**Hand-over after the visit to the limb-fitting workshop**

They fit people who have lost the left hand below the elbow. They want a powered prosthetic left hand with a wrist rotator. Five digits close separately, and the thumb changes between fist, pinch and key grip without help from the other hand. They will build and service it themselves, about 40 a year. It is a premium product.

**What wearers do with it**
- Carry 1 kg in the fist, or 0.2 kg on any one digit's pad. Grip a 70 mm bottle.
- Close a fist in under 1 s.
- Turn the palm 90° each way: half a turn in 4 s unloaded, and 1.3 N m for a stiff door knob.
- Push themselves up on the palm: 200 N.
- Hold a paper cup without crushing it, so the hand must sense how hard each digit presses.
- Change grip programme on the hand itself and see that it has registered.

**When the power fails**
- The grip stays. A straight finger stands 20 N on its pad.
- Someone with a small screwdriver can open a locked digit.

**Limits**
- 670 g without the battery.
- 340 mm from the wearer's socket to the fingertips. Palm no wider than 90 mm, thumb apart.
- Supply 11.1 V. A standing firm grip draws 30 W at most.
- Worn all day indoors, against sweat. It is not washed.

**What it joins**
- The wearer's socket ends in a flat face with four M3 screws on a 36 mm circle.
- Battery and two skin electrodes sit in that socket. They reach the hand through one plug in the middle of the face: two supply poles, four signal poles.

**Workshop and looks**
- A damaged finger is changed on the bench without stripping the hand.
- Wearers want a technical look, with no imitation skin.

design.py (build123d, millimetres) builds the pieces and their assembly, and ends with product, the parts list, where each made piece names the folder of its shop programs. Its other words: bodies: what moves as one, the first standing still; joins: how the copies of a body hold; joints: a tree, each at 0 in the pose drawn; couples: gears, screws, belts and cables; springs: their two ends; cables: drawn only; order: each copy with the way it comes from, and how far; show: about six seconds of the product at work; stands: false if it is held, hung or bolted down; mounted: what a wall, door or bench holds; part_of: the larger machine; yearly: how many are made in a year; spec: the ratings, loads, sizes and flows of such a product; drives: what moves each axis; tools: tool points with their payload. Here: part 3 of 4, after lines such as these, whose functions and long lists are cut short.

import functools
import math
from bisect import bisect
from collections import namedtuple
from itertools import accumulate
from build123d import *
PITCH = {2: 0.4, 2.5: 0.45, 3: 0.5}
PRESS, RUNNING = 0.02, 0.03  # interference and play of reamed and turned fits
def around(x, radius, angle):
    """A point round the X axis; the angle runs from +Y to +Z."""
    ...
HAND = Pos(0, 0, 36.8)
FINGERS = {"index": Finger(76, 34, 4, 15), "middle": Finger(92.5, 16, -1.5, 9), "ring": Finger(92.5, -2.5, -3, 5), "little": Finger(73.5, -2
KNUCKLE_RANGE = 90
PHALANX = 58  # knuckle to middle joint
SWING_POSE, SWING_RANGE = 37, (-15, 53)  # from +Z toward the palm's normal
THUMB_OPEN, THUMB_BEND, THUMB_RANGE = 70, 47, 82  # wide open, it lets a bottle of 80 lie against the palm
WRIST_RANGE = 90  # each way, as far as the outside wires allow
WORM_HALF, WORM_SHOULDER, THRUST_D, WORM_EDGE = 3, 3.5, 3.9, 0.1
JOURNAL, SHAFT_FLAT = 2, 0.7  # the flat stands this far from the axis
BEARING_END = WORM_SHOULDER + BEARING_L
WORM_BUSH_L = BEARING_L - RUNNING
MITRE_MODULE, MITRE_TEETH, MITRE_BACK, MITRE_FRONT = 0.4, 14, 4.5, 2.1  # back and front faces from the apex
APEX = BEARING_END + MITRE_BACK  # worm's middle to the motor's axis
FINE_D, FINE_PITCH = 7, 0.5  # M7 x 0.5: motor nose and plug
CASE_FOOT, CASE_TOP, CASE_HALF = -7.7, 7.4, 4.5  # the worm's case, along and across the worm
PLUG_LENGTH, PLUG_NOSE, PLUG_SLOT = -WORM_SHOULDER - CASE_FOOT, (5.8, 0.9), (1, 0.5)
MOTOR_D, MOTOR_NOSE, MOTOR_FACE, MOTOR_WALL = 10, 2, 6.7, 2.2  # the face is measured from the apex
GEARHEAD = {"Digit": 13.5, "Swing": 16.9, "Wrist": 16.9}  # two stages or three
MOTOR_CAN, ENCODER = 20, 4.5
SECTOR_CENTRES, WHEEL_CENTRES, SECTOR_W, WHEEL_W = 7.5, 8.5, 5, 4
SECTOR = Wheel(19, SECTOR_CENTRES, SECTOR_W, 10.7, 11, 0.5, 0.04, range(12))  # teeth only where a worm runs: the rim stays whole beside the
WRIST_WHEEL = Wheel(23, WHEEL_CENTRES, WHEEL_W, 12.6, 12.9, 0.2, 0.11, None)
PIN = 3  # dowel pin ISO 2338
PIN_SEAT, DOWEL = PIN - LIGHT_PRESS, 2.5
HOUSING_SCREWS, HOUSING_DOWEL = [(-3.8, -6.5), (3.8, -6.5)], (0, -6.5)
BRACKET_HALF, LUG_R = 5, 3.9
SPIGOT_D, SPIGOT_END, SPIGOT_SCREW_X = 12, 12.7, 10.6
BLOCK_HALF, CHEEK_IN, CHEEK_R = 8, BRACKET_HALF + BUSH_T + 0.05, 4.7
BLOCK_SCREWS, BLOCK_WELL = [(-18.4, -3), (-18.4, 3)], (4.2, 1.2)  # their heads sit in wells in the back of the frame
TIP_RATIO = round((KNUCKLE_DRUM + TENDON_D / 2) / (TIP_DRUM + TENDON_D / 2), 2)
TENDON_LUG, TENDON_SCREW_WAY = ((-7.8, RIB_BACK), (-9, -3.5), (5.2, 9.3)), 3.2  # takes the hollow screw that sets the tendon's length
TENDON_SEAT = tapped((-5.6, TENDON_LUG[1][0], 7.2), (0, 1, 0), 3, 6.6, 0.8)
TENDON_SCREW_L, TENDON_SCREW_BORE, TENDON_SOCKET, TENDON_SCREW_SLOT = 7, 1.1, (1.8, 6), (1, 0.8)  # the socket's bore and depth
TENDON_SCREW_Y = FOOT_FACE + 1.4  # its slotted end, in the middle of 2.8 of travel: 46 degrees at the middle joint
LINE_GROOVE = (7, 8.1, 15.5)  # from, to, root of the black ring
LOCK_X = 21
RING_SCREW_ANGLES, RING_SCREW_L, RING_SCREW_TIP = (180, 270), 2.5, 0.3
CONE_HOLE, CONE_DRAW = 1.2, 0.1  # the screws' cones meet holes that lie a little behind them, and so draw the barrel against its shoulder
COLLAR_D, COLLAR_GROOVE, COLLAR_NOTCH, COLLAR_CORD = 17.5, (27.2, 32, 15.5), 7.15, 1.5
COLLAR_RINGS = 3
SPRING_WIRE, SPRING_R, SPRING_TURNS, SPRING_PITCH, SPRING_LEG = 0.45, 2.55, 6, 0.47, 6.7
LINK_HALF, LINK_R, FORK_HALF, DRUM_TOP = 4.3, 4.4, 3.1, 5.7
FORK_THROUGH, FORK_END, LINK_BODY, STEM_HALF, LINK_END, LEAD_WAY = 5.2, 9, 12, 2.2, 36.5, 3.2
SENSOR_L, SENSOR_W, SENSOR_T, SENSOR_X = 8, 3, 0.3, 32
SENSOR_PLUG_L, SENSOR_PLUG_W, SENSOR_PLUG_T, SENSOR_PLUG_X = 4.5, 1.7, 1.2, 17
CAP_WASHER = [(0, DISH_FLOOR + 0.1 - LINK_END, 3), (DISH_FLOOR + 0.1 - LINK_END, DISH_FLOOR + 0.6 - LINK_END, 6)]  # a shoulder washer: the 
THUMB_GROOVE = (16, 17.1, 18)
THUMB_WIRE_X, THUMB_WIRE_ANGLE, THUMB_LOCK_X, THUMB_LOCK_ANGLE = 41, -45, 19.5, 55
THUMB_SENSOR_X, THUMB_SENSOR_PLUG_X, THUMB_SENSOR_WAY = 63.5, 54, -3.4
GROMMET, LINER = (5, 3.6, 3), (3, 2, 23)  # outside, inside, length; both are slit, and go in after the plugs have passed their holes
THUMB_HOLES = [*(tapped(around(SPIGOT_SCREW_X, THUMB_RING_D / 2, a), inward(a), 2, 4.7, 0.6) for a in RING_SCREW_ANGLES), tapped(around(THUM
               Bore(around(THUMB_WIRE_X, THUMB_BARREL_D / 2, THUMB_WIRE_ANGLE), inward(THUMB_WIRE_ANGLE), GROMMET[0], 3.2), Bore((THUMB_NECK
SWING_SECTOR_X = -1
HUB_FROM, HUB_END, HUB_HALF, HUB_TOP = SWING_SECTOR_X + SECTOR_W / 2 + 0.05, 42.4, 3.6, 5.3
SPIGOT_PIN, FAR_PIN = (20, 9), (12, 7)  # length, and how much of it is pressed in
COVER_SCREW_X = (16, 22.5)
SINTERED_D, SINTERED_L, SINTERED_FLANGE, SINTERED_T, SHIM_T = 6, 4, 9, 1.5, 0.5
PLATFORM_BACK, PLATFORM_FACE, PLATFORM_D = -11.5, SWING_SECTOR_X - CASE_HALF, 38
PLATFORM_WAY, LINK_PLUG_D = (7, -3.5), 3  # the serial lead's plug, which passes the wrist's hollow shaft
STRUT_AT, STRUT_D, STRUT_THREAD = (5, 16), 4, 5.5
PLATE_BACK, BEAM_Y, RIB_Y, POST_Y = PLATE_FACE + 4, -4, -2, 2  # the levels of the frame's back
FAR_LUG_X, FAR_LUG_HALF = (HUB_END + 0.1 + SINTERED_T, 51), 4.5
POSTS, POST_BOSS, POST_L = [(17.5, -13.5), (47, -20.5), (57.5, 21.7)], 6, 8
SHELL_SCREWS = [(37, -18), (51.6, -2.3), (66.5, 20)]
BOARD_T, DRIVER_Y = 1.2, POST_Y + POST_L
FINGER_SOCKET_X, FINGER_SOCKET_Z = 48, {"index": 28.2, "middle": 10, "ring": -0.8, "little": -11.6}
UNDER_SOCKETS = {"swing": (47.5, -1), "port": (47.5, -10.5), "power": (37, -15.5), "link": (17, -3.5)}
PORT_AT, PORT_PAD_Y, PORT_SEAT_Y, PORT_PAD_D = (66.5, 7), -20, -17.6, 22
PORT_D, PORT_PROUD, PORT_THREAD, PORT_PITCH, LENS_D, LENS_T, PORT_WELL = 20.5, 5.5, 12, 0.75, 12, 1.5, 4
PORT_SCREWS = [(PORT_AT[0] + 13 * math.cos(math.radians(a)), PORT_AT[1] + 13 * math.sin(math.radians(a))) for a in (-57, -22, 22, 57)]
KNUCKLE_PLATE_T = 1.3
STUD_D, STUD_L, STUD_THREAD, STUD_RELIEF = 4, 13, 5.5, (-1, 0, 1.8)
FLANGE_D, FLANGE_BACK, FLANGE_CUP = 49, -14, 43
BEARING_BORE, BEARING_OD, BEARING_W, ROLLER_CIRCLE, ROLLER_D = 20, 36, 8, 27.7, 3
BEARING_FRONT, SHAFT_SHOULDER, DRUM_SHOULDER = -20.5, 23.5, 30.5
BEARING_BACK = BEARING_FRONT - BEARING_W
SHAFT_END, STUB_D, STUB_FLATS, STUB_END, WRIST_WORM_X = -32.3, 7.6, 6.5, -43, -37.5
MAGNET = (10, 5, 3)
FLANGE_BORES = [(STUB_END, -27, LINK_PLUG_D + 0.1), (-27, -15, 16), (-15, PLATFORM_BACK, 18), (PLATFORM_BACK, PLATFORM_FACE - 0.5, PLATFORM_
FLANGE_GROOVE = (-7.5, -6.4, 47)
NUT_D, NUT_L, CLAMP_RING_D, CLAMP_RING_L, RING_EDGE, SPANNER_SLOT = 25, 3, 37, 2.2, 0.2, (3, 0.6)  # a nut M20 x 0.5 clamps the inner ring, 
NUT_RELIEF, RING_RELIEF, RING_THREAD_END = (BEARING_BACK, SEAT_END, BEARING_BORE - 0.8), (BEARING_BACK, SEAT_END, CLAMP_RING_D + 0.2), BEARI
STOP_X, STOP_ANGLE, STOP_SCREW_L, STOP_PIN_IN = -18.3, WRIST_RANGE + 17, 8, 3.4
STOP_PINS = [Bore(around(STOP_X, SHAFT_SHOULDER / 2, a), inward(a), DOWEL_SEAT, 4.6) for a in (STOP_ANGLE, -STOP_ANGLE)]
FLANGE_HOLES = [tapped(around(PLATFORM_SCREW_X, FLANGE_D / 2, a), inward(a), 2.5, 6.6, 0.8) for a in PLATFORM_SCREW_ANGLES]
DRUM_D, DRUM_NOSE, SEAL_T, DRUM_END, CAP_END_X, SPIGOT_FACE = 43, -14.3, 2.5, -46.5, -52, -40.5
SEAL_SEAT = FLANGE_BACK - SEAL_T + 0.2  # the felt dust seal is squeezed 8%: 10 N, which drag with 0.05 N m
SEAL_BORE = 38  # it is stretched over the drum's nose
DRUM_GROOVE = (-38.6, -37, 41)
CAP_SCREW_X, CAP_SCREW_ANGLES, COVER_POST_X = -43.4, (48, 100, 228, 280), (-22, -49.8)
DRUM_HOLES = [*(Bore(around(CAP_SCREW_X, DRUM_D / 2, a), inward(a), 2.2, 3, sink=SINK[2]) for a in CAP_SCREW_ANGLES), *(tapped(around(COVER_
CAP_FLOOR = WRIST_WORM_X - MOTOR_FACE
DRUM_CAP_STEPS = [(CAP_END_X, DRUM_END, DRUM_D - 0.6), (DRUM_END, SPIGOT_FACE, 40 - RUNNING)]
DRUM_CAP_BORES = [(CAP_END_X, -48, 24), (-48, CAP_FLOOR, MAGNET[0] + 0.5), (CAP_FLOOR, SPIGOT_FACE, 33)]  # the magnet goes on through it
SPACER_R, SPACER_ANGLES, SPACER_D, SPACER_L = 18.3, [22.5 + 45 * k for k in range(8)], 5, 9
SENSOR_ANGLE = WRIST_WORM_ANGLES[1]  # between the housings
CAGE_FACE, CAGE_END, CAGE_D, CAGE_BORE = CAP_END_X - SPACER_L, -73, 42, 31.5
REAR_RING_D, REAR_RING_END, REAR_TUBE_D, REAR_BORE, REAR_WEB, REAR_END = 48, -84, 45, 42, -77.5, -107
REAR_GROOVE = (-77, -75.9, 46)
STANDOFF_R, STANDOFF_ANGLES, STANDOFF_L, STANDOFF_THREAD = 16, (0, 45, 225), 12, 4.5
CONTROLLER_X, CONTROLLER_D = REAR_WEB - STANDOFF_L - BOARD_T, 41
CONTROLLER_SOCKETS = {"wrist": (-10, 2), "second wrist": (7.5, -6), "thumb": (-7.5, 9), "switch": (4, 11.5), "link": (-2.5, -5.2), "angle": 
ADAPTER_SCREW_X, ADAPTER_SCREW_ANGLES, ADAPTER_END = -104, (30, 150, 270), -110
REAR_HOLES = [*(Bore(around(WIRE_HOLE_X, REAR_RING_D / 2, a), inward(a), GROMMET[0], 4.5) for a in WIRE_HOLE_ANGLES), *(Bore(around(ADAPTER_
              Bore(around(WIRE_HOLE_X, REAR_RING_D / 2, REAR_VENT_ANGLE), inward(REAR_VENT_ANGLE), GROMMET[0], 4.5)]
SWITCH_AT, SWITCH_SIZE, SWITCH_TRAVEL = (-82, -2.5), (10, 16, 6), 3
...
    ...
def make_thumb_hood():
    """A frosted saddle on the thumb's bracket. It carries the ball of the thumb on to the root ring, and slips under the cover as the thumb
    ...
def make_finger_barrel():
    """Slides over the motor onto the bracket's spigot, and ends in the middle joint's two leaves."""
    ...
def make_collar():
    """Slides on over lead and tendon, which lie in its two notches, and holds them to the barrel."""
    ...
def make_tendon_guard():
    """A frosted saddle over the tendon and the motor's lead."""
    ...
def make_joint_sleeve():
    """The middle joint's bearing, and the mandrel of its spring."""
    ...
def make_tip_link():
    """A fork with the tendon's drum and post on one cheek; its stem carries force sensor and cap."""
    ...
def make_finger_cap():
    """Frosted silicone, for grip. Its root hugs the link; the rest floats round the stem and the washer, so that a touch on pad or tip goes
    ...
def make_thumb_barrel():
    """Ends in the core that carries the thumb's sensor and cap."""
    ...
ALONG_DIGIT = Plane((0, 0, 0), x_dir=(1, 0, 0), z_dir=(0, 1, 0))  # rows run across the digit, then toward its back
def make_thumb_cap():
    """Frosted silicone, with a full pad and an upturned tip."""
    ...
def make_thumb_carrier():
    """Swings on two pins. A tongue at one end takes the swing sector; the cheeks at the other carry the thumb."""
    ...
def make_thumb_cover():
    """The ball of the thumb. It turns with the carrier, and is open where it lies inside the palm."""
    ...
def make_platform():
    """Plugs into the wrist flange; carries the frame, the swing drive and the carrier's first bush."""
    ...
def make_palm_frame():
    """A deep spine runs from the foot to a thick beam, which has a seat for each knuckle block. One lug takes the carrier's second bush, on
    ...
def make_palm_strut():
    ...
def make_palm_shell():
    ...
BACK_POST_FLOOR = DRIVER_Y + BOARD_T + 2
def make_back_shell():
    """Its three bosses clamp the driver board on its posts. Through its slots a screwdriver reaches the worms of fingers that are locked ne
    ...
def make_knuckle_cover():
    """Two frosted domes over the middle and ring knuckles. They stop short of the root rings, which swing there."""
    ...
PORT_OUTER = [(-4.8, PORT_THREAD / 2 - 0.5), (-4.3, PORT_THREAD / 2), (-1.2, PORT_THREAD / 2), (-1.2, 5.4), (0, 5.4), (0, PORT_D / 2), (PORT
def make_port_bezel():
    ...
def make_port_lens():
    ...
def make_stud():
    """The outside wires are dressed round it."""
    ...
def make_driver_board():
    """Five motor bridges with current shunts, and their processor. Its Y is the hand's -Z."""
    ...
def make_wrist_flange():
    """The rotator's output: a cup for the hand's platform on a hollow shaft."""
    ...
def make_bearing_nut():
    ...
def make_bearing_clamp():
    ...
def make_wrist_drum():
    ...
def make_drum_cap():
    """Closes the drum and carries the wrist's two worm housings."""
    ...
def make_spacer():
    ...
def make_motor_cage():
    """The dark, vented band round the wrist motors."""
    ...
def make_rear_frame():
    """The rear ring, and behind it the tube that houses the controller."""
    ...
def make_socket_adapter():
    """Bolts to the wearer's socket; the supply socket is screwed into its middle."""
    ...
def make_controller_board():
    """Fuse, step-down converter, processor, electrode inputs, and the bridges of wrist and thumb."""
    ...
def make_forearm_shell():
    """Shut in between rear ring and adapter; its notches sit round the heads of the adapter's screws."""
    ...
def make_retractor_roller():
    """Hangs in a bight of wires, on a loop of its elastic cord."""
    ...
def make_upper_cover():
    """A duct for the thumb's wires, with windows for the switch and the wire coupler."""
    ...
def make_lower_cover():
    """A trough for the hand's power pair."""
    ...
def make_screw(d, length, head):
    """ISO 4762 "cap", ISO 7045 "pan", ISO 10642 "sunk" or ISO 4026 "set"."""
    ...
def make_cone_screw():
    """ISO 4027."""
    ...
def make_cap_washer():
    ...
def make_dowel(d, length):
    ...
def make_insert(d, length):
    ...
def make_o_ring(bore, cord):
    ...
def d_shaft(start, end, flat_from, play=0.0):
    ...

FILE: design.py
def make_mitre_gear():
    """The apex of its cone is the origin; the bore has a flat."""
    r = MITRE_MODULE * MITRE_TEETH / 2
    cone, points = r * math.sqrt(2), []
    flank = [(-1.25 * MITRE_MODULE, 0.39), (-0.4 * MITRE_MODULE, 0.335), (0, 0.29), (0.5 * MITRE_MODULE, 0.205), (MITRE_MODULE, 0.1)]  # height above the pitch cone, half thickness
    for k in range(MITRE_TEETH):
        for side, (height, half) in [(-1, f) for f in flank] + [(1, f) for f in flank[::-1]]:
            turn, slope = 2 * math.pi * k / MITRE_TEETH + side * half / (r + height / math.sqrt(2)), math.tan(math.pi / 4 + math.atan(height / cone))
            points.append(Vector(slope * math.cos(turn), slope * math.sin(turn), -1))
    rise, fall = MITRE_MODULE / math.sqrt(2), 1.25 * MITRE_MODULE / math.sqrt(2)
    with BuildPart() as gear:
        revolve(half_section([(-MITRE_FRONT, 0), (-MITRE_FRONT, 1.8), (0.7 * (rise - r), 0.7 * (r + rise) - 0.02), (rise - r, r + rise - 0.02), (-r - fall, r - fall), (-r - fall, 0)], "Z"), Axis.Z)
        add(Solid.make_loft([Wire.make_polygon([p * h for p in points]) for h in (1.5, 3.4)], ruled=True), mode=Mode.INTERSECT)
        add(rod((0, 0, -MITRE_BACK), (0, 0, 1), 3.1, MITRE_BACK - r))
        add(d_shaft(-9, 0, -10, 0.02), mode=Mode.SUBTRACT)
    return gear.part


def motor_length(kind):
    return GEARHEAD[kind] + MOTOR_CAN + ENCODER


def make_gearmotor(kind):
    """Planetary head with a threaded nose, coreless motor, encoder."""
    head, length = GEARHEAD[kind], motor_length(kind)
    with BuildPart() as case:
        revolve(half_section(turned_outline([(-length, ENCODER - length, MOTOR_D - 0.4), (ENCODER - length, -head - 0.5, MOTOR_D), (-head - 0.5, -head, MOTOR_D - 0.4), (-head, 0, MOTOR_D), (0, MOTOR_NOSE, FINE_D)], edge=0.15), "Z"), Axis.Z)
        add(rod((0, 0, -4), (0, 0, 1), JOURNAL + 0.04, 9), mode=Mode.SUBTRACT)
    return case.part


def make_motor_shaft():
    with BuildPart() as shaft:
        add(d_shaft(-3.95, MOTOR_FACE - MITRE_FRONT, MOTOR_FACE - MITRE_BACK - 0.05))
    return shaft.part


def make_return_spring(bend):
    """Torsion spring, 60 degrees preloaded with the finger straight, drawn as its joint holds it."""
    turns = SPRING_TURNS + bend / 360
    coil = Pos(0, 0, -turns * SPRING_PITCH / 2) * Rot(0, 0, 90) * Edge.make_helix(SPRING_PITCH, turns * SPRING_PITCH, SPRING_R, lefthand=True)
    path = Wire([Edge.make_line(coil @ 0 - (coil % 0) * SPRING_LEG, coil @ 0), coil, Edge.make_line(coil @ 1, coil @ 1 + (coil % 1) * SPRING_LEG)])
    with BuildPart() as spring:
        with BuildSketch(Plane(path @ 0, z_dir=path % 0)):
            Circle(SPRING_WIRE / 2)
        sweep(path=path)
    return spring.part


def make_box(length, width, height):
    with BuildPart() as box:
        Box(length, width, height, align=(Align.CENTER, Align.CENTER, Align.MIN))
    return box.part


def socket_size(poles, upright=False, empty=0):
    """A JST SH socket (pitch 1), a JST ZH (1.5) or a power socket (2) with its keyed plug in it: across, along the board, high."""
    pitch = POLE_PITCH[poles] if upright else 1
    deep, thick = {1: (6, 2.9), 1.5: (6.3, 4), 2: (8, 4.5)}[pitch]
    return (pitch * (poles + empty + 2), *((thick, deep) if upright else (deep, thick)))


def make_power_socket(empty):
    """Two wired poles about the origin, and the empty ones beside them."""
    return Pos(empty * POLE_PITCH[2] / 2, 0, 0) * make_box(*socket_size(2, True, abs(empty)))


def make_sintered_bush():
    with BuildPart() as bush:
        revolve(half_section(turned_outline([(SINTERED_T - SINTERED_L, 0, SINTERED_D), (0, SINTERED_T, SINTERED_FLANGE)], [(SINTERED_T - SINTERED_L, SINTERED_T, PIN + RUNNING)], 0.2), "Z"), Axis.Z)
    return bush.part


def make_bearing_ring(seat_d):
    """The inner or the outer ring of the crossed roller bearing, by the diameter that it seats on."""
    circle, reach, middle = ROLLER_CIRCLE / 2, ROLLER_D / math.sqrt(2), BEARING_W / 2
    land = circle + math.copysign(0.25, seat_d - ROLLER_CIRCLE)
    crest = max(land, circle)
    track = [(middle + reach, land), (middle + reach, circle)][: 1 + (land < circle)]
    with BuildPart() as ring:
        revolve(half_section([(0, seat_d / 2), (BEARING_W, seat_d / 2), (BEARING_W, land), *track, (middle, crest + reach), *((BEARING_W - z, r) for z, r in track[::-1]), (0, land)], "Z"), Axis.Z)
        chamfer([edge for edge in ring.edges().filter_by(GeomType.CIRCLE) if abs(edge.radius - seat_d / 2) < 0.01], 0.4)
    return ring.part


def make_standoff(length, stud):
    with BuildPart() as standoff:
        with BuildSketch():
            RegularPolygon(2.5, 6, major_radius=False)
        extrude(amount=length)
        add(rod((0, 0, 0), (0, 0, -1), 2.5, stud))
        add(rod((0, 0, length), (0, 0, -1), 2.5, STANDOFF_THREAD), mode=Mode.SUBTRACT)
    return standoff.part


def make_panel_nut():
    with BuildPart() as nut:
        with BuildSketch():
            RegularPolygon(7, 6, major_radius=False)
            Circle(PORT_THREAD / 2, mode=Mode.SUBTRACT)
        extrude(amount=2)
    return nut.part


def make_supply_socket():
    with BuildPart() as socket:
        revolve(half_section(turned_outline([(-6, 0, 8), (0, 4, 11)]), "Z"), Axis.Z)
        with BuildSketch(Plane.XY.offset(4)):
            Circle(4)
            Circle(2.8, mode=Mode.SUBTRACT)
            with PolarLocations(1.7, 6):
                Circle(0.5)
        extrude(amount=-3.5, mode=Mode.SUBTRACT)
    return socket.part


def make_switch_case():
    length, width, height = SWITCH_SIZE
    with BuildPart() as case:
        add(block((-length / 2, length / 2), (-width / 2, width / 2), (-height, 0)))
        add(block((-3.55, 3.55), (-4.5, 4.5 + SWITCH_TRAVEL), (-2.05, 0)), mode=Mode.SUBTRACT)
    return case.part


def make_switch_slider():
    with BuildPart() as slider:
        add([block((-3.5, 3.5), (-4.5, 4.5), (-2, 0.3)), *(block((-3.5, 3.5), (y - 0.5, y + 0.5), (0, 1)) for y in (-4, -2, 0, 2, 4))])
    return slider.part


# ================================================================ where every copy stands
def facing(at, way):
    """A place whose Z points this way."""
    return Location(Plane(at, z_dir=way))


def seated(bore, sunk=0.0):
    """The place of a screw or pin in a hole, so far under its mouth."""
    return facing(bore.at, -Vector(bore.along)) * Pos(0, 0, -sunk)


def meshed(drive, wheel, teeth):
    """How far a worm is turned so that its groove takes the wheel's tooth, and its turns to one of the wheel."""
    to_worm, to_wheel = Vector(spot(wheel.inverse() * drive)), Vector(spot(drive.inverse() * wheel))
    hand = math.copysign(1, Vector(heading(wheel, z=1)).cross(drive.position - wheel.position).dot(Vector(heading(drive, y=1))))
    return -math.degrees(math.atan2(to_wheel.Z, to_wheel.X)) - hand * teeth * (180 - math.degrees(math.atan2(to_worm.Y, to_worm.X))), -hand * teeth


def axial(x):
    """A place on the wrist's axis, with Z toward the fingers."""
    return HAND * Location(Plane.YZ.offset(x))


DIGITS = [*FINGERS, "thumb"]
AXES = [*DIGITS, "swing", "wrist", "second wrist"]
BENDS = [*(finger.bend for finger in FINGERS.values()), THUMB_BEND]
CARRIER = HAND * SWING
KNUCKLES = [*(HAND * knuckle_place(name) for name in FINGERS), CARRIER * THUMB_SEAT]
BRACKETS = [knuckle * Rot(0, 0, -bend) for knuckle, bend in zip(KNUCKLES, BENDS)]
BARRELS = [bracket * Pos(0, APEX, 0) for bracket in BRACKETS]
MIDDLES = [barrel * Pos(PHALANX, 0, 0) for barrel in BARRELS[:4]]
TIPS = [middle * Rot(0, 0, -TIP_RATIO * bend) for middle, bend in zip(MIDDLES, BENDS)]
DRIVES = [*(bracket * Pos(-SECTOR_CENTRES, 0, 0) for bracket in BRACKETS), HAND * SWING_DRIVE, *(HAND * drive for drive in WRIST_DRIVES)]
WHEELS = [*KNUCKLES, CARRIER * Location(Plane((SWING_SECTOR_X, 0, 0), x_dir=(0, 0, 1), z_dir=(1, 0, 0))), *[axial(WRIST_WORM_X)] * 2]
SPINS, WORM_RATIOS = zip(*(meshed(drive, wheel, teeth) for drive, wheel, teeth in zip(DRIVES, WHEELS, [SECTOR.teeth] * 6 + [WRIST_WHEEL.teeth] * 2)))
WORM_AXES = [drive * Rot(-90, 0, 0) for drive in DRIVES]

WORMS = [axis * Rot(0, 0, spin) for axis, spin in zip(WORM_AXES, SPINS)]
MOTORS = [drive * Pos(MOTOR_FACE, APEX, 0) * Rot(0, -90, 0) for drive in DRIVES]
SHAFTS = [motor * Rot(0, 0, -spin) for motor, spin in zip(MOTORS, SPINS)]
PADS = [*TIPS, BARRELS[4]]
STRUT = HAND * facing((PLATFORM_FACE, *STRUT_AT), (1, 0, 0))
CONE_SEAT = (SPIGOT_D - RUNNING) / 2 - (CONE_HOLE / 2 - CONE_DRAW - RING_SCREW_TIP / 2)  # the radius at which a ring screw's point stands
ROUND_X = Location(Plane.YZ)
PORT = HAND * facing((PORT_AT[0], PORT_PAD_Y, PORT_AT[1]), (0, -1, 0))
DRIVER = HAND * Location(ALONG_DIGIT.offset(DRIVER_Y))
CONTROLLER = axial(CONTROLLER_X)
SWITCH = HAND * Pos(*SWITCH_AT, SWITCH_TOP)
COUPLER = HAND * Pos(*COUPLER_AT, COUPLER_TOP - COUPLER_SIZE[2])
ANGLE_SENSOR = axial(CAP_FLOOR) * Rot(0, 0, SENSOR_ANGLE) * Pos(ANGLE_SENSOR_R, 0, 0)
FINGER_SOCKETS = [DRIVER * Pos(FINGER_SOCKET_X, -z, BOARD_T) * Rot(0, 0, 90) for z in FINGER_SOCKET_Z.values()]
DRIVER_SOCKETS = {name: DRIVER * Pos(x, -z, 0) * Rot(180, 0, 90 * (name != "power")) for name, (x, z) in UNDER_SOCKETS.items()}
REAR_SOCKETS = {name: CONTROLLER * Pos(*at, 0) * Rot(180, 0, 0) for name, at in CONTROLLER_SOCKETS.items()}
ROLLERS = [Pos(UPPER_ROLLER), Pos(LOWER_ROLLER), Pos(RING_ROLLER) * ROUND_X]
GROMMETS = [*(HAND * seated(hole, GROMMET[2]) for hole in REAR_HOLES[1:3]), *(PORT * Pos(0, 0, z) for z in (PORT_OUTER[0][0], PORT_PROUD - PORT_WELL - GROMMET[2])),
            HAND * seated(ANGLE_LEAD_HOLE, CAP_FLOOR - DRUM_CAP_BORES[0][1]), BARRELS[4] * seated(THUMB_HOLES[3], GROMMET[2])]
SOCKETS = {poles: [place for places in (DRIVER_SOCKETS, REAR_SOCKETS) for name, place in places.items() if POLES[name] == poles and not (places is REAR_SOCKETS and name in EMPTY_POLES)] for poles in sorted(set(POLES.values()))}

if __name__ == "__main__":
    worm, plug, worm_bush, mitre, shaft, sector, bush = make_worm(), make_worm_plug(), make_worm_bush(), make_mitre_gear(), make_motor_shaft(), make_sector(), make_pivot_bush()
    bracket, hood, knuckle, barrel, collar, guard = make_gear_bracket(), make_gear_hood(), make_knuckle_block(), make_finger_barrel(), make_collar(), make_tendon_guard()
    sleeve, link, cap, housing, spacer, stud, motor = make_joint_sleeve(), make_tip_link(), make_finger_cap(), make_worm_housing(), make_spacer(), make_stud(), make_gearmotor("Digit")
    wrist_motor, film = make_gearmotor("Wrist"), make_box(SENSOR_L, SENSOR_W, SENSOR_T)
    assembly = Compound(children=[
        HAND * make_socket_adapter(),  # Socket adapter-1
        HAND * make_rear_frame(),  # Rear frame-1
        HAND * make_motor_cage(),  # Motor cage-1
        HAND * make_drum_cap(),  # Drum cap-1
        HAND * make_wrist_drum(),  # Wrist drum-1
        HAND * make_wrist_flange(),  # Wrist flange-1
        HAND * make_forearm_shell(),  # Forearm shell-1
        HAND * make_upper_cover(),  # Upper cover-1
        HAND * make_lower_cover(),  # Lower cover-1
        HAND * make_platform(),  # Platform-1
        HAND * make_palm_frame(),  # Palm frame-1
        STRUT * make_palm_strut(),  # Palm strut-1
        HAND * make_palm_shell(),  # Palm shell-1
        HAND * make_back_shell(),  # Back shell-1
        HAND * make_knuckle_cover(),  # Knuckle cover-1
        CARRIER * make_thumb_carrier(),  # Thumb carrier-1
        CARRIER * make_thumb_cover(),  # Thumb cover-1
        BRACKETS[4] * make_thumb_hood(),  # Thumb hood-1
        BARRELS[4] * make_thumb_barrel(),  # Thumb barrel-1
        BARRELS[4] * make_thumb_cap(),  # Thumb cap-1
        PORT * make_port_bezel(),  # Port bezel-1
        PORT * Pos(0, 0, PORT_PROUD - PORT_WELL + BUTTON_T) * make_port_lens(),  # Port lens-1
        DRIVER * make_driver_board(),  # Driver board-1
        CONTROLLER * make_controller_board(),  # Controller board-1
        WHEELS[6] * make_wrist_wheel(),  # Wrist wheel-1
        *[place * sector for place in WHEELS[:6]],  # Sector
        *[place * worm for place in WORMS],  # Worm
        *[axis * Pos(0, 0, CASE_FOOT) * plug for axis in WORM_AXES],  # Worm plug
        *[axis * Pos(0, 0, z) * worm_bush for axis in WORM_AXES for z in (BEARING_END - WORM_BUSH_L, -BEARING_END)],  # Worm bush
        *[place * housing for place in DRIVES[5:]],  # Worm housing
        *[place * bracket for place in BRACKETS],  # Gear bracket
        *[place * hood for place in BRACKETS],  # Gear hood
        *[place * Rot(turn, 0, 0) * Pos(0, 0, BRACKET_HALF) * bush for place in BRACKETS for turn in (0, 180)],  # Pivot bush
        *[place * knuckle for place in KNUCKLES[:4]],  # Knuckle block
        *[place * barrel for place in BARRELS[:4]],  # Finger barrel
        *[place * collar for place in BARRELS[:4]],  # Collar
        *[place * guard for place in BARRELS[:4]],  # Tendon guard
        *[place * sleeve for place in MIDDLES],  # Joint sleeve
        *[place * link for place in TIPS],  # Tip link
        *[place * cap for place in TIPS],  # Finger cap
        *[axial(CAGE_FACE) * Rot(0, 0, a) * Pos(SPACER_R, 0, 0) * spacer for a in SPACER_ANGLES],  # Spacer
        *[HAND * seated(hole) * stud for hole in STUD_INSERTS],  # Stud
        *[HAND * seated(hole) * make_insert(2.5, 5) for hole in STUD_INSERTS],  # Stud insert
        *[place * seated(hole) * make_insert(2, 4) for place, holes in ((HAND, PALM_INSERTS), (CARRIER, THUMB_INSERTS)) for hole in holes],  # Screw insert
        *[place * motor for place in MOTORS[:5]],  # Digit motor
        *[place * shaft for place in SHAFTS[:5]],  # Digit motor shaft
        MOTORS[5] * make_gearmotor("Swing"),  # Swing motor-1
        SHAFTS[5] * shaft,  # Swing motor shaft-1
        *[place * wrist_motor for place in MOTORS[6:]],  # Wrist motor
        *[place * shaft for place in SHAFTS[6:]],  # Wrist motor shaft
        *[place * Pos(0, 0, APEX) * mitre for place in WORMS],  # Worm mitre gear
        *[place * Pos(0, 0, MOTOR_FACE) * mitre for place in SHAFTS],  # Motor mitre gear
        axial(BEARING_BACK) * make_bearing_ring(BEARING_BORE),  # Wrist bearing inner ring-1
        axial(BEARING_BACK) * make_bearing_ring(BEARING_OD),  # Wrist bearing outer ring-1
        axial(BEARING_BACK - NUT_L) * make_bearing_nut(),  # Bearing nut-1
        axial(BEARING_BACK - CLAMP_RING_L) * make_bearing_clamp(),  # Bearing clamp-1
        *[CARRIER * facing((x, 0, 0), (way, 0, 0)) * make_sintered_bush() for x, way in ((PLATFORM_FACE, 1), (FAR_LUG_X[0], -1))],  # Swing bush
        CARRIER * ROUND_X * Pos(0, 0, PLATFORM_FACE + SINTERED_T) * make_ring(6, PIN + 0.05, SHIM_T),  # Shim ring-1
        CARRIER * ROUND_X * Pos(0, 0, HUB_FROM + SPIGOT_PIN[1] - SPIGOT_PIN[0]) * make_dowel(PIN, SPIGOT_PIN[0]),  # Carrier spigot-1
        CARRIER * ROUND_X * Pos(0, 0, HUB_END - FAR_PIN[1]) * make_dowel(PIN, FAR_PIN[0]),  # Carrier pin-1
        *[place * Pos(0, 0, -BLOCK_HALF) * make_dowel(PIN, 2 * BLOCK_HALF) for place in KNUCKLES],  # Knuckle spindle
        *[place * Pos(0, 0, DRUM_TOP - 10) * make_dowel(PIN, 10) for place in TIPS],  # Middle pin
        *[HAND * seated(hole, depth) * make_dowel(DOWEL, 6) for holes, depth in (([PLATFORM_HOLES[2], *(holes[2] for holes in HOUSING_HOLES)], 3.5), (STOP_PINS, STOP_PIN_IN)) for hole in holes],  # Dowel
        HAND * seated(FRAME_JIG[2], 4) * make_dowel(DOWEL, 8),  # Frame dowel-1
        MIDDLES[0] * make_return_spring(TIP_RATIO * BENDS[0]),  # Index spring-1
        MIDDLES[1] * make_return_spring(TIP_RATIO * BENDS[1]),  # Middle spring-1
        MIDDLES[2] * make_return_spring(TIP_RATIO * BENDS[2]),  # Ring spring-1
        MIDDLES[3] * make_return_spring(TIP_RATIO * BENDS[3]),  # Little spring-1
        *[place * Pos(x, -STEM_HALF, 0) * Rot(90, 0, 0) * film for place, x in zip(PADS, [SENSOR_X] * 4 + [THUMB_SENSOR_X])],  # Force sensor
        *[place * Pos(x, -STEM_HALF, 0) * Rot(90, 0, 0) * make_box(SENSOR_PLUG_L, SENSOR_PLUG_W, SENSOR_PLUG_T) for place, x in zip(PADS, [SENSOR_PLUG_X] * 4 + [THUMB_SENSOR_PLUG_X])],  # Sensor plug
        axial(STUB_END) * make_ring(*MAGNET),  # Ring magnet-1
        ANGLE_SENSOR * make_box(*ANGLE_SENSOR_SIZE),  # Angle sensor-1
        PORT * Pos(0, 0, PORT_PROUD - PORT_WELL) * make_dowel(LENS_D, BUTTON_T),  # Touch button-1
        PORT * Pos(0, 0, PORT_PAD_Y - PORT_SEAT_Y - 2) * make_panel_nut(),  # Port nut-1
        SWITCH * make_switch_case(),  # Switch case-1
        SWITCH * make_switch_slider(),  # Switch slider-1
        COUPLER * make_box(*COUPLER_SIZE),  # Wire coupler-1
        HAND * facing((ADAPTER_END, 0, 0), (-1, 0, 0)) * make_supply_socket(),  # Supply socket-1
        CARRIER * THUMB_PLUG * ROUND_X * make_dowel(THUMB_PLUG_D, THUMB_PLUG_L),  # Thumb plug-1
        axial(PLATFORM_BACK) * Pos(*PLATFORM_WAY) * make_dowel(LINK_PLUG_D, PLATFORM_FACE - PLATFORM_BACK),  # Link plug-1
        REAR_SOCKETS["battery"] * make_power_socket(EMPTY_POLES["battery"]),  # Battery socket-1
        REAR_SOCKETS["power"] * make_power_socket(EMPTY_POLES["power"]),  # Power socket-1
        REAR_SOCKETS["electrodes"] * make_box(*socket_size(4, True)),  # Electrode socket-1
        *[place * make_ring(*GROMMET, 0.3) for place in GROMMETS],  # Grommet
        HAND * seated(REAR_HOLES[0], GROMMET[2]) * make_ring(*GROMMET, 0.3),  # Wire guide-1
        *[HAND * place * make_retractor_roller() for place in ROLLERS],  # Retractor roller
        axial(FLANGE_BORES[0][1] - LINER[2]) * make_ring(*LINER),  # Shaft liner-1
        *[place * make_box(*socket_size(7)) for place in FINGER_SOCKETS],  # Finger socket
        *[place * make_box(*socket_size(2, True)) for place in SOCKETS[2]],  # Two-pole socket
        *[place * make_box(*socket_size(3, True)) for place in SOCKETS[3]],  # Three-pole socket
        *[place * make_box(*socket_size(5, True)) for place in SOCKETS[5]],  # Five-pole socket
        *[place * make_box(*socket_size(6, True)) for place in SOCKETS[6]],  # Six-pole socket
        *[place * make_box(*socket_size(7, True)) for place in SOCKETS[7]],  # Seven-pole socket
        *[place * ROUND_X * Pos(0, 0, sum(LINE_GROOVE[:2]) / 2) * make_o_ring(LINE_GROOVE[2], 1) for place in BARRELS[:4]],  # Root O-ring
        BARRELS[4] * ROUND_X * Pos(0, 0, sum(THUMB_GROOVE[:2]) / 2) * make_o_ring(THUMB_GROOVE[2], 1),  # Thumb O-ring-1
        *[place * ROUND_X * Pos(0, 0, sum(COLLAR_GROOVE[:2]) / 2 + (k - 1) * (COLLAR_CORD + 0.05)) * make_o_ring(COLLAR_GROOVE[2], COLLAR_CORD) for place in BARRELS[:4] for k in range(COLLAR_RINGS)],  # Collar O-ring
        axial(sum(FLANGE_GROOVE[:2]) / 2) * make_o_ring(FLANGE_GROOVE[2], 1),  # Flange O-ring-1
        axial((SEAL_SEAT + FLANGE_BACK - SEAL_T) / 2) * make_ring(DRUM_D + 1, SEAL_BORE, SEAL_T),  # Wrist seal-1
        axial(sum(DRUM_GROOVE[:2]) / 2) * make_o_ring(DRUM_GROOVE[2], 1.5),  # Drum O-ring-1
        axial(sum(REAR_GROOVE[:2]) / 2) * make_o_ring(REAR_GROOVE[2], 1),  # Rear O-ring-1
        *[HAND * facing((x, POST_Y, z), (0, 1, 0)) * make_standoff(POST_L, 6) for x, z in POSTS],  # Driver standoff
        *[HAND * facing(around(REAR_WEB, STANDOFF_R, a), (-1, 0, 0)) * make_standoff(STANDOFF_L, 4) for a in STANDOFF_ANGLES],  # Controller standoff
        *[HAND * facing((x, PLATE_BACK - BLOCK_WELL[1], z), (0, 1, 0)) * make_screw(2, 6, "cap") for x, _, z in BLOCK_SEATS],  # Block screw
        *[place * facing((TENDON_SEAT.at[0], TENDON_SCREW_Y, TENDON_SEAT.at[2]), (0, -1, 0)) * make_tendon_screw() for place in KNUCKLES[:4]],  # Tendon screw
        *[place * facing(around(SPIGOT_SCREW_X, CONE_SEAT + RING_SCREW_L, a), around(0, 1, a)) * make_cone_screw() for place in BARRELS for a in RING_SCREW_ANGLES],  # Ring screw
        *[place * facing(around(x, MOTOR_D / 2 + 2, a), around(0, 1, a)) * make_screw(3, 2, "set") for place, (x, a) in zip(BARRELS, [(LOCK_X, 180)] * 4 + [(THUMB_LOCK_X, THUMB_LOCK_ANGLE)])],  # Motor lock screw
        *[place * facing((LINK_END, 0, 0), (1, 0, 0)) * make_cap_washer() for place in TIPS],  # Cap washer
        *[place * facing((LINK_END + CAP_WASHER[1][1], 0, 0), (1, 0, 0)) * make_screw(2, 6, "pan") for place in TIPS],  # Cap screw
        *[place * facing((x, *s), (way, 0, 0)) * make_screw(2, 16, "cap") for place, x, way in ((DRIVES[5], MOTOR_FACE, 1), *((drive, -CASE_HALF, -1) for drive in DRIVES[6:])) for s in HOUSING_SCREWS],  # Housing screw
        *[HAND * seated(hole) * make_screw(2.5, 12, "sunk") for hole in PLATFORM_JIG[:2]],  # Frame screw
        HAND * seated(FRAME_JIG[4]) * make_screw(2.5, 14, "cap"),  # Strut screw-1
        HAND * seated(DRUM_HOLES[-1], (DRUM_D - SHAFT_SHOULDER) / 2 - STOP_SCREW_L - 0.4) * make_screw(3, STOP_SCREW_L, "set"),  # Stop screw-1
        *[HAND * seated(hole, 0.2) * make_screw(2.5, 8, "set") for hole in FLANGE_HOLES],  # Platform screw
        *[HAND * facing((x, PLATE_BACK, z), (0, 1, 0)) * make_screw(2, 8, "cap") for x, z in SHELL_SCREWS],  # Palm shell screw
        *[HAND * facing((x, BACK_POST_FLOOR, z), (0, 1, 0)) * make_screw(2.5, 6, "cap") for x, z in POSTS],  # Back shell screw
        *[HAND * facing((x, PORT_PAD_Y - KNUCKLE_PLATE_T, z), (0, -1, 0)) * make_screw(2, 6, "pan") for x, z in PORT_SCREWS],  # Knuckle cover screw
        *[CARRIER * facing((x, -HUB_HALF, 0), (0, -1, 0)) * make_screw(2, 14, "cap") for x in COVER_SCREW_X],  # Thumb cover screw
        *[HAND * seated(hole) * make_screw(2, 5, "sunk") for hole in DRUM_HOLES[:4]],  # Drum screw
        *[HAND * facing((x, 0, way * (d / 2 + COVER_POST_FLOOR)), (0, 0, way)) * make_screw(2, 5, "cap") for way in (1, -1) for x, d in zip(COVER_POST_X, (DRUM_D, DRUM_CAP_STEPS[0][2]))],  # Cover screw
        *[HAND * facing(around(REAR_WEB, SPACER_R, a), (-1, 0, 0)) * make_screw(2.5, 30, "cap") for a in SPACER_ANGLES],  # Tie screw
        *[HAND * facing(around(CONTROLLER_X, STANDOFF_R, a), (-1, 0, 0)) * make_screw(2.5, 5, "pan") for a in STANDOFF_ANGLES],  # Board screw
        *[HAND * facing(around(ADAPTER_SCREW_X, REAR_TUBE_D / 2, a), around(0, 1, a)) * make_screw(2.5, 6, "pan") for a in ADAPTER_SCREW_ANGLES],  # Adapter screw
    ])


# ================================================================ the product
def nth(k, *names, of=1):
    """The copies of these pieces that belong to the k-th axis, which has so many of each."""
    return [f"{name}-{of * k + i + 1}" for name in names for i in range(of)]


def every(name, count):
    return nth(0, name, of=count)


def made(material, finish, **more):
    return {"material": material, "finish": finish, **more}


def bought(name, material, finish, grams, **more):
    return {"bought": name, "material": material, "finish": finish, "grams": grams, **more}


def thread(male, d, pitch, start, end):
    return {"male": male, "d": d, "pitch": pitch, "from": list(start), "to": list(end)}


def gearmotor(kind, ratio, grams, finish="steel"):
    name = f"coreless gear motor 10 mm, 12 V 3 W, 7.5 ohm, planetary {ratio}:1, with encoder and M7 x 0.5 nose"
    return {f"{kind} motor": bought(name, "steel", finish, grams, threads=[thread(True, FINE_D, FINE_PITCH, (0, 0, 0), (0, 0, MOTOR_NOSE))]), f"{kind} motor shaft": bought(name, "steel", "steel", 0.3)}

def standoff(length, stud, grams):
    return bought(f"male-female hexagon standoff M2.5 x {length} + {stud}, 5 across flats, aluminium", "aluminium", "aluminium", grams, threads=[thread(True, 2.5, 0.45, (0, 0, -0.675), (0, 0, -stud)), thread(False, 2.5, 0.45, (0, 0, length), (0, 0, length - STANDOFF_THREAD))])


def fine_thread(y0, y1, x=0):
    return thread(False, FINE_D, FINE_PITCH, (x, y0, 0), (x, y1, 0))


HARD, SOFT, BRONZE, FROSTED = "aluminium 7075-T6", "aluminium 6061-T6", "phosphor bronze", "#c3cedb frosted translucent plastic"
# All aluminium is anodised and sealed against sweat, clear unless a colour is named; what shows is polished first.
CLEAR, POLISHED = "anodised aluminium", "#a39c94 polished anodised aluminium"
# Worms case-hardened to 60 HRC and polished bear along lines on their throated wheels, in MoS2 grease, at under 0.2 m/s.
# The sectors take a locked digit's whole load, and are of nitrided steel. The wrist's wheel is of aluminium bronze, which beds in to its two worms and leaves the ring magnet's field alone.
MADE = {
    "Worm": made("case-hardening steel 16MnCr5", "polished steel"),
    "Worm plug": made("brass C360", "brass", threads=[thread(True, FINE_D, FINE_PITCH, (0, 0, 0), (0, 0, PLUG_LENGTH - PLUG_NOSE[1]))]),
    "Sector": made("nitriding steel 31CrMoV9", "steel"),  # bar, quenched and tempered to a yield of 900 MPa
    "Wrist wheel": made("bronze CuAl10", "bronze"),  # drawn bar, CuAl10Ni5Fe4
    "Worm bush": made(BRONZE, "bronze"),
    "Pivot bush": made(BRONZE, "bronze"),
    "Joint sleeve": made(BRONZE, "bronze"),
    "Worm housing": made(HARD, CLEAR, threads=[fine_thread(CASE_FOOT, 0.1 - WORM_SHOULDER)]),
    "Gear bracket": made(HARD, CLEAR, threads=[fine_thread(CASE_FOOT, 0.1 - WORM_SHOULDER, -SECTOR_CENTRES)]),
    "Knuckle block": made(HARD, POLISHED, threads=[thread(False, 3, PITCH[3], TENDON_SEAT.at, (TENDON_SEAT.at[0], TENDON_LUG[1][1], TENDON_SEAT.at[2]))]),
    "Finger barrel": made(HARD, POLISHED),
    "Collar": made(SOFT, "dark grey anodised aluminium"),
    "Tip link": made(HARD, CLEAR),
    "Thumb barrel": made(HARD, POLISHED),
    "Thumb carrier": made(HARD, CLEAR),
    "Platform": made(SOFT, CLEAR),
    "Palm frame": made(HARD, CLEAR),
    "Palm strut": made(HARD, CLEAR, threads=[thread(True, 2.5, 0.45, (0, 0, -1), (0, 0, -STRUT_THREAD))]),
    "Port bezel": made(SOFT, POLISHED, threads=[thread(True, PORT_THREAD, PORT_PITCH, (0, 0, PORT_OUTER[2][0]), (0, 0, PORT_OUTER[0][0]))]),
    "Port lens": made("acrylic", "clear"),
    "Stud": made("stainless steel 303", "steel", threads=[thread(True, 2.5, 0.45, (0, 0, -1), (0, 0, -STUD_THREAD))]),
    "Wrist flange": made(HARD, POLISHED, threads=[thread(True, BEARING_BORE, FINE_PITCH, (SHAFT_END, 0, 0), (BEARING_BACK, 0, 0))]),
    "Bearing nut": made(SOFT, CLEAR, threads=[thread(False, BEARING_BORE, FINE_PITCH, (0, 0, 0), (0, 0, NUT_L))]),
    "Wrist drum": made(SOFT, POLISHED, threads=[thread(False, CLAMP_RING_D, FINE_PITCH, (RING_THREAD_END, 0, 0), (BEARING_BACK, 0, 0))]),
    "Drum cap": made(SOFT, POLISHED),
    "Spacer": made(SOFT, "#b8683a anodised aluminium"),
    "Motor cage": made(SOFT, "#1c1a19 anodised aluminium"),
    "Rear frame": made(SOFT, "dark grey anodised aluminium"),
    "Socket adapter": made(SOFT, CLEAR),
    "Bearing clamp": made(SOFT, CLEAR, threads=[thread(True, CLAMP_RING_D, FINE_PITCH, (0, 0, 0), (0, 0, CLAMP_RING_L))]),
    "Tendon screw": made("stainless steel 303", "steel", threads=[thread(True, 3, PITCH[3], (0, 0, 0), (0, 0, -TENDON_SCREW_L))]),
    "Retractor roller": made("acetal (POM)", "white plastic"),
    "Driver board": made("FR4", "blue"),
    "Controller board": made("FR4", "blue"),
    **{name: made("silicone", FROSTED) for name in ("Finger cap", "Thumb cap")},  # 70 Shore A
    **{name: made("resin", FROSTED) for name in ("Gear hood", "Thumb hood", "Tendon guard", "Thumb cover", "Palm shell", "Back shell", "Knuckle cover", "Forearm shell", "Upper cover", "Lower cover")},
}
# Screws in metal go in with medium thread locker. The motor lock screws have nylon tips, which spare the motors' cans
SCREWS = {"Block screw": "ISO4762 M2x6", "Strut screw": "ISO4762 M2.5x14", "Stop screw": "ISO4026 M3x8", "Motor lock screw": "ISO4026 M3x2", "Cap screw": "ISO7045 M2x6", "Housing screw": "ISO4762 M2x16", "Frame screw": "ISO10642 M2.5x12",
          "Platform screw": "ISO4026 M2.5x8", "Palm shell screw": "ISO4762 M2x8", "Back shell screw": "ISO4762 M2.5x6", "Thumb cover screw": "ISO4762 M2x14", "Drum screw": "ISO10642 M2x5",
          "Cover screw": "ISO4762 M2x5", "Tie screw": "ISO4762 M2.5x30", "Board screw": "ISO7045 M2.5x5", "Adapter screw": "ISO7045 M2.5x6",
          "Carrier spigot": "ISO2338 3x20", "Carrier pin": "ISO2338 3x12", "Knuckle spindle": "ISO2338 3x16", "Middle pin": "ISO2338 3x10", "Dowel": "ISO2338 2.5x6", "Frame dowel": "ISO2338 2.5x8",
          "Screw insert": "INSERT M2x4", "Stud insert": "INSERT M2.5x5"}
# The O-rings seal nothing. They lie in open grooves, as the black lines of the metalwork and the grips of the collars.
O_RINGS = {"Root O-ring": "15.5x1", "Thumb O-ring": "18x1", "Flange O-ring": "47x1", "Drum O-ring": "41x1.5", "Rear O-ring": "46x1"}
BOUGHT = {
    **gearmotor("Digit", 49, 14), **gearmotor("Swing", 88, 15), **gearmotor("Wrist", 107, 15, "blackened steel"),
    **{name: {"bought": size} for name, size in SCREWS.items()},
    **{name: {"bought": f"ORING {size}", "material": "rubber NBR", "finish": "black rubber"} for name, size in O_RINGS.items()},
    **{f"{name} mitre gear": bought("mitre gear, module 0.4, 14 teeth, 2 mm bore with a flat, hardened", "steel", "steel", 0.2) for name in ("Worm", "Motor")},
    "Ring screw": bought("cone point set screw ISO 4027 M2 x 2.5", "steel", "blackened steel", 0.04, threads=[thread(True, 2, 0.4, (0, 0, 0), (0, 0, 1 - RING_SCREW_TIP / 2 - RING_SCREW_L))]),
    "Cap washer": bought("shoulder washer for M2, sleeve 3 x 1.6, flange 6 x 0.5", "stainless steel 304", "steel", 0.14),
    "Wrist seal": bought("oiled black felt ring 38 x 44 x 2.5", "felt", "black felt", 0.2),
    **{f"Wrist bearing {ring} ring": bought("crossed roller bearing 20 x 36 x 8, split outer ring, 3.1 kN", "bearing steel", "ground steel", grams) for ring, grams in (("inner", 16.4), ("outer", 23.6))},
    **{f"{name.title()} spring": bought("torsion spring, wire 0.45, 5.55 outside, 6 coils, legs 6.7, 60 degrees of preload", "spring steel", "steel", 0.15, flexible=True) for name in FINGERS},
    **{f"Switch {part}": bought("slide switch, on-off, 30 V 7 A", "PA6", "black plastic", grams) for part, grams in (("case", 1.5), ("slider", 0.3))},
    "Knuckle cover screw": {"bought": "ISO7045 M2x6", "finish": "blackened steel"},
    "Collar O-ring": {"bought": "ORING 15.5x1.5", "material": "silicone", "finish": "#14213d rubber"},
    "Swing bush": bought("flanged sintered bush 3 x 6 x 4, flange 9 x 1.5", "sintered bronze SINT-A50, oil-soaked", "bronze", 0.91),
    "Shim ring": bought("shim ring 3 x 6 x 0.5, steel, DIN 988", "steel strip, cold rolled", "steel", 0.083),
    "Ring magnet": bought("ring magnet 10 x 5 x 3, magnetised across, neodymium", "neodymium", "nickel", 1.4),
    "Angle sensor": bought("side-shaft Hall angle sensor module, 3.3 V, analogue output", "FR4", "black plastic", 0.3),
    "Force sensor": bought("film force sensor 8 x 3, 0.2 to 20 N", "PET", "black plastic", 0.02),
    "Touch button": bought("touch button module 12 mm with blue LED, 3.3 V", "FR4", "#1f6fd0 plastic", 0.4),
    "Port nut": bought("thin panel nut M12x0.75, hexagon 14, 2 thick, brass", "brass", "nickel", 1.07, threads=[thread(False, PORT_THREAD, PORT_PITCH, (0, 0, 0), (0, 0, 2))]),
    "Wire coupler": bought("keyed wire-to-wire coupler, 4 poles, 1.25 mm pitch, 1 A", "PA6", "black plastic", 0.4),
    "Supply socket": bought("keyed panel socket, 2 poles of 7 A and 4 signal poles, M8 x 0.5 body", "brass, nickel plated", "nickel", 3, threads=[thread(True, 8, 0.5, (0, 0, 0), (0, 0, -6))]),
    "Grommet": bought("slit rubber cable bush 3.6 x 5 x 3", "rubber NBR", "black rubber", 0.04),
    "Wire guide": bought("slit nylon cable bush 3.6 x 5 x 3", "PA6", "black plastic", 0.03),
    "Link plug": bought("keyed nano circular plug and socket, 3 poles, 3 across, 1 A", "PA6", "black plastic", 0.15),
    "Sensor plug": bought("keyed nano strip plug and socket, 2 poles, 0.64 mm pitch", "PA6", "black plastic", 0.02),
    "Shaft liner": bought("slit nylon tube 2 x 3, 23 long, as a cable bush", "PA6", "white plastic", 0.1),
    "Thumb plug": bought("keyed nano circular plug and socket, 7 poles, 1 A", "PA6", "black plastic", 0.3),
    "Battery socket": bought("latching blade socket with plug, 4 poles, 2 mm pitch, top entry, 10 A", "PA6", "white plastic", 0.38),
    "Power socket": bought("latching blade socket with plug, 3 poles, 2 mm pitch, top entry, 10 A", "PA6", "white plastic", 0.31),
    "Electrode socket": bought("JST SH socket with plug, 4 poles, top entry, 1 A", "PA6", "white plastic", 0.1),
    "Finger socket": bought("JST SH socket with plug, 7 poles, side entry, 1 A", "PA6", "white plastic", 0.15),
    "Two-pole socket": bought("latching blade socket with plug, 2 poles, 2 mm pitch, top entry, 10 A", "PA6", "white plastic", 0.25),
    **{f"{word}-pole socket": bought(f"JST SH socket with plug, {poles} poles, top entry, 1 A", "PA6", "white plastic", 0.12) for word, poles in (("Three", 3), ("Five", 5), ("Six", 6))},
    "Seven-pole socket": bought("JST ZH socket with plug, 7 poles, 1.5 mm pitch, for wires of 0.8 to 1.1, top entry, 1 A", "PA6", "white plastic", 0.3),
    "Driver standoff": standoff(POST_L, 6, 0.48),
    "Controller standoff": standoff(STANDOFF_L, 4, 0.69),
}

CASES = [*every("Gear bracket", 5), *every("Worm housing", 3)]
MOTOR_PARTS = [*(nth(k, "Digit motor", "Digit motor shaft") for k in range(5)), nth(0, "Swing motor", "Swing motor shaft"), *(nth(k, "Wrist motor", "Wrist motor shaft") for k in range(2))]
WHEEL_NAMES = [*every("Sector", 6), *["Wrist wheel-1"] * 2]
BARREL_NAMES = [*every("Finger barrel", 4), "Thumb barrel-1"]
ON_DRIVER = [*every("Finger socket", 4), "Two-pole socket-1", "Three-pole socket-1", "Five-pole socket-1", "Six-pole socket-1"]
ON_CONTROLLER = ["Two-pole socket-2", "Power socket-1", "Five-pole socket-2", "Three-pole socket-2", "Six-pole socket-2", "Six-pole socket-3", "Seven-pole socket-1", "Battery socket-1", "Electrode socket-1"]
INSERTS = every("Screw insert", 9)
JOINT_NAMES = [*(f"{name} knuckle" for name in DIGITS), "thumb swing", "wrist"]
DRIVEN = [*JOINT_NAMES, "wrist"]
CASE_BODIES = [*DIGITS, "palm", "forearm", "forearm"]


def drive_case(k):
    """What stands still in a worm drive."""
    return [CASES[k], MOTOR_PARTS[k][0], *nth(k, "Worm plug"), *nth(k, "Worm bush", of=2)]


BODIES = {
    "forearm": ["Socket adapter-1"],
    "palm": [*nth(0, "Wrist flange", "Shaft liner", "Wrist wheel", "Ring magnet", "Wrist bearing inner ring", "Bearing nut", "Flange O-ring", "Platform", "Link plug", "Palm frame", "Palm strut", "Strut screw", "Frame dowel", "Palm shell", "Back shell", "Knuckle cover", "Port bezel", "Port lens", "Port nut", "Touch button", "Driver board"),
             "Dowel-1", "Dowel-4", "Dowel-5", "Grommet-3", "Grommet-4", "Stud-2", "Stud insert-2", *INSERTS[:7], *nth(0, "Swing bush", "Housing screw", "Frame screw", of=2), *nth(0, "Driver standoff", "Palm shell screw", "Back shell screw", of=3),
             *nth(0, "Platform screw", "Knuckle cover screw", "Knuckle block", "Tendon screw", "Sector", "Knuckle spindle", of=4), *every("Block screw", 8), *drive_case(5), *ON_DRIVER],
    "thumb carrier": [*nth(0, "Thumb carrier", "Thumb cover", "Thumb plug", "Carrier spigot", "Carrier pin", "Shim ring"), *every("Thumb cover screw", 2), *INSERTS[7:], "Sector-5", "Sector-6", "Knuckle spindle-5"],
    **{name: [*drive_case(k), BARREL_NAMES[k], *nth(k, "Gear hood", "Motor lock screw"), *nth(k, "Pivot bush", "Ring screw", of=2)] for k, name in enumerate(DIGITS)},
    **{f"{name} tip": nth(k, "Tip link", "Middle pin", "Force sensor", "Sensor plug", "Finger cap", "Cap washer", "Cap screw") for k, name in enumerate(FINGERS)},
    **{f"{name} worm": nth(k, "Worm", "Worm mitre gear") for k, name in enumerate(AXES)},
    **{f"{name} motor": [MOTOR_PARTS[k][1], *nth(k, "Motor mitre gear")] for k, name in enumerate(AXES)},
}
BODIES["thumb"] += ["Thumb cap-1", "Thumb O-ring-1", "Thumb hood-1", "Force sensor-5", "Sensor plug-5", "Grommet-6"]
for k, name in enumerate(FINGERS):
    BODIES[name] += [*nth(k, "Collar", "Tendon guard", "Joint sleeve", "Root O-ring"), *nth(k, "Collar O-ring", of=COLLAR_RINGS), f"{name.title()} spring-1"]

JOINS = [
    *([*nth(k, "Worm mitre gear", "Worm"), "glue"] for k in range(len(AXES))),
    *([*nth(k, "Motor mitre gear"), MOTOR_PARTS[k][1], "glue"] for k in range(len(AXES))),
    *([bush, seat, "glue"] for k, case in enumerate(CASES) for bush, seat in zip(nth(k, "Worm bush", of=2), [case, *nth(k, "Worm plug")])),  # retaining compound: a press would swell the plug's thread
    # Medium thread locker, which a tool undoes: on each plug and tendon screw once it is set, and on each motor's nose
    *([piece, CASES[k], "glue"] for k in range(len(AXES)) for piece in (*nth(k, "Worm plug"), MOTOR_PARTS[k][0])), *([*nth(k, "Tendon screw", "Knuckle block"), "glue"] for k in range(4)),
    *([bush, CASES[k], "press"] for k in range(5) for bush in nth(k, "Pivot bush", of=2)),
    # Hoods, collars, guards and the thumb's cap are set in soft silicone, which peels for service.
    *([*nth(k, "Gear hood"), CASES[k], "glue"] for k in range(5)), ["Thumb hood-1", CASES[4], "glue"], ["Thumb cap-1", "Thumb barrel-1", "glue"],
    *([*nth(k, a, b), how] for k in range(4) for a, b, how in (("Knuckle spindle", "Knuckle block", "press"), ("Collar", "Finger barrel", "glue"), ("Tendon guard", "Finger barrel", "glue"),
                                                                ("Joint sleeve", "Finger barrel", "press"), ("Middle pin", "Tip link", "press"), ("Force sensor", "Tip link", "glue"), ("Sensor plug", "Tip link", "glue"))),
    *([pin, "Thumb carrier-1", "press"] for pin in ("Knuckle spindle-5", "Carrier spigot-1", "Carrier pin-1")),
    *([bush, seat, "glue"] for bush, seat in zip(["Wire guide-1", *every("Grommet", 6)], ["Rear frame-1"] * 3 + ["Port bezel-1"] * 2 + ["Drum cap-1", "Thumb barrel-1"])), ["Shaft liner-1", "Wrist flange-1", "glue"], ["Link plug-1", "Platform-1", "glue"],
    *([insert, shell, "glue"] for insert, shell in zip(INSERTS + every("Stud insert", 2), ["Palm shell-1"] * 7 + ["Thumb cover-1"] * 2 + ["Upper cover-1", "Back shell-1"])),  # resin doesn't melt: no heat setting
    ["Thumb plug-1", "Thumb cover-1", "glue"], ["Force sensor-5", "Thumb barrel-1", "glue"], ["Sensor plug-5", "Thumb barrel-1", "glue"],
    ["Swing bush-1", "Platform-1", "press"], ["Swing bush-2", "Palm frame-1", "press"], ["Frame dowel-1", "Palm frame-1", "press"],
    *([dowel, seat, "press"] for dowel, seat in zip(every("Dowel", 5), ["Platform-1"] + ["Drum cap-1"] * 2 + ["Wrist flange-1"] * 2)),
    ["Wrist wheel-1", "Wrist flange-1", "glue"],  # medium retaining compound, which lets go when warmed
    ["Ring magnet-1", "Wrist flange-1", "glue"], ["Angle sensor-1", "Drum cap-1", "glue"],
    ["Touch button-1", "Port bezel-1", "glue"], ["Port lens-1", "Port bezel-1", "glue"], ["Switch case-1", "Upper cover-1", "glue"], ["Wire coupler-1", "Upper cover-1", "glue"],
    *([socket, "Driver board-1", "solder"] for socket in ON_DRIVER), *([socket, "Controller board-1", "solder"] for socket in ON_CONTROLLER),
]


def hinge(name, on, moves, place, axis, **more):
    return {"name": name, "type": "hinge", "on": on, "moves": moves, "at": spot(place), "axis": heading(place, *axis), **more}


# The ranges are the controller's. Just past open, each digit's bracket meets its seat and the thumb's cover meets the back shell: there, at low current, the encoders find their zero.
# Thumb and index cross each other's ways: the controller closes the thumb fully only when it is swung across, and the index only when the thumb is open.
JOINTS = [
    hinge("wrist", "forearm", "palm", HAND, (1, 0, 0), range=[-WRIST_RANGE, WRIST_RANGE]),
    hinge("thumb swing", "palm", "thumb carrier", CARRIER, (1, 0, 0), range=list(SWING_RANGE)),
    hinge("thumb knuckle", "thumb carrier", "thumb", KNUCKLES[4], (0, 0, -1), range=[-THUMB_BEND, THUMB_RANGE - THUMB_BEND], after={"thumb swing": 50}),
    *(hinge(f"{name} knuckle", "palm", name, KNUCKLES[k], (0, 0, -1), range=[-BENDS[k], KNUCKLE_RANGE - BENDS[k]], **({"after": {"thumb knuckle": -THUMB_BEND}} if name == "index" else {})) for k, name in enumerate(FINGERS)),
    *(hinge(f"{name} middle joint", name, f"{name} tip", MIDDLES[k], (0, 0, -1), range=[-TIP_RATIO * BENDS[k], TIP_RATIO * (KNUCKLE_RANGE - BENDS[k])]) for k, name in enumerate(FINGERS)),
    *(hinge(f"{name} worm", CASE_BODIES[k], f"{name} worm", DRIVES[k], (0, 1, 0)) for k, name in enumerate(AXES)),
    *(hinge(f"{name} motor", CASE_BODIES[k], f"{name} motor", MOTORS[k], (0, 0, -1)) for k, name in enumerate(AXES)),
]
COUPLES = [
    *({"follows": f"{name} worm", "drive": DRIVEN[k], "ratio": WORM_RATIOS[k], "between": [*nth(k, "Worm"), WHEEL_NAMES[k]]} for k, name in enumerate(AXES)),
    *({"follows": f"{name} motor", "drive": f"{name} worm", "ratio": 1, "between": nth(k, "Motor mitre gear", "Worm mitre gear")} for k, name in enumerate(AXES)),
    *({"follows": f"{name} middle joint", "drive": f"{name} knuckle", "ratio": TIP_RATIO, "cable": True} for name in FINGERS),  # the tendon only pulls: a knock folds the tip against its spring; in a full fist it lifts off the tip's drum, and the tip lags by 7 degrees
]
# At 11.1 V a motor (7.5 ohm, 4.2 mN m/A) runs free at 25200 rpm and gives 1.9 mN m for long. Its bridge holds it well under its stall of 1.2 A: to 0.81 A in a digit, 0.74 in the swing, 0.5 in the wrist.
# Head, mitres and worm pass on 22.5% of the power in a digit (931:1), and 20% in the swing (1672:1) and the wrist (2461:1). The wrist's two motors give 1.85 N m for long, less 0.05 for the seal and 0.15 for the
# wires' retractors. Each has its own bridge, shunt and encoder: the first keeps the angle, the second follows the first's current, and both stop if their encoders part by more than the backlash.
# Without power a knuckle holds 3.4 N m, and its teeth stay elastic; four fingers at their peak press on the thumb with 2.2 to 3.3 N m.
RATINGS = [*[(0.3, 0.7, 160)] * 5, (0.5, 1, 90), (1.5, 1.9, 58)]


# ---------------------------------------------------------------- order of assembly
def put(names, place=None, way=(0, 0, 1), travel=20, **more):
    """A step: these copies come in from this way of that place."""
    step = {"put": [names] if isinstance(names, str) else names}
    return step if place is None else {**step, "from": heading(place, *way), "travel": travel, **more}


def group(name, *steps):
    return {"group": name, "steps": list(steps)}


def drive_groups(k):
    return [group(f"{AXES[k]} plug", put(nth(k, "Worm plug")), put(nth(k, "Worm bush", of=2)[1], DRIVES[k], (0, 1, 0))),
            group(f"{AXES[k]} motor", put(MOTOR_PARTS[k]), put(nth(k, "Motor mitre gear"), MOTORS[k]))]


def drive_steps(k, **screwed):
    """Everything comes in through the plug's hole, but the mitre and the motor. Plug and motor are screwed home at the end of their straight ways"""
    drive, below = DRIVES[k], (0, -1, 0)
    return [put(nth(k, "Worm bush", of=2)[0], drive, below), put(nth(k, "Worm"), drive, below, **screwed), put(f"@{AXES[k]} plug", drive, below),
            put(nth(k, "Worm mitre gear"), drive, (0, 1, 0)), put(f"@{AXES[k]} motor", drive, (1, 0, 0), 50)]


def bracket_steps(k):
    upper, lower = nth(k, "Pivot bush", of=2)
    return [put(CASES[k]), put(upper, BRACKETS[k]), put(lower, BRACKETS[k], (0, 0, -1)), *drive_steps(k), put(nth(k, "Gear hood"), BRACKETS[k], (-1, 0, 0))]
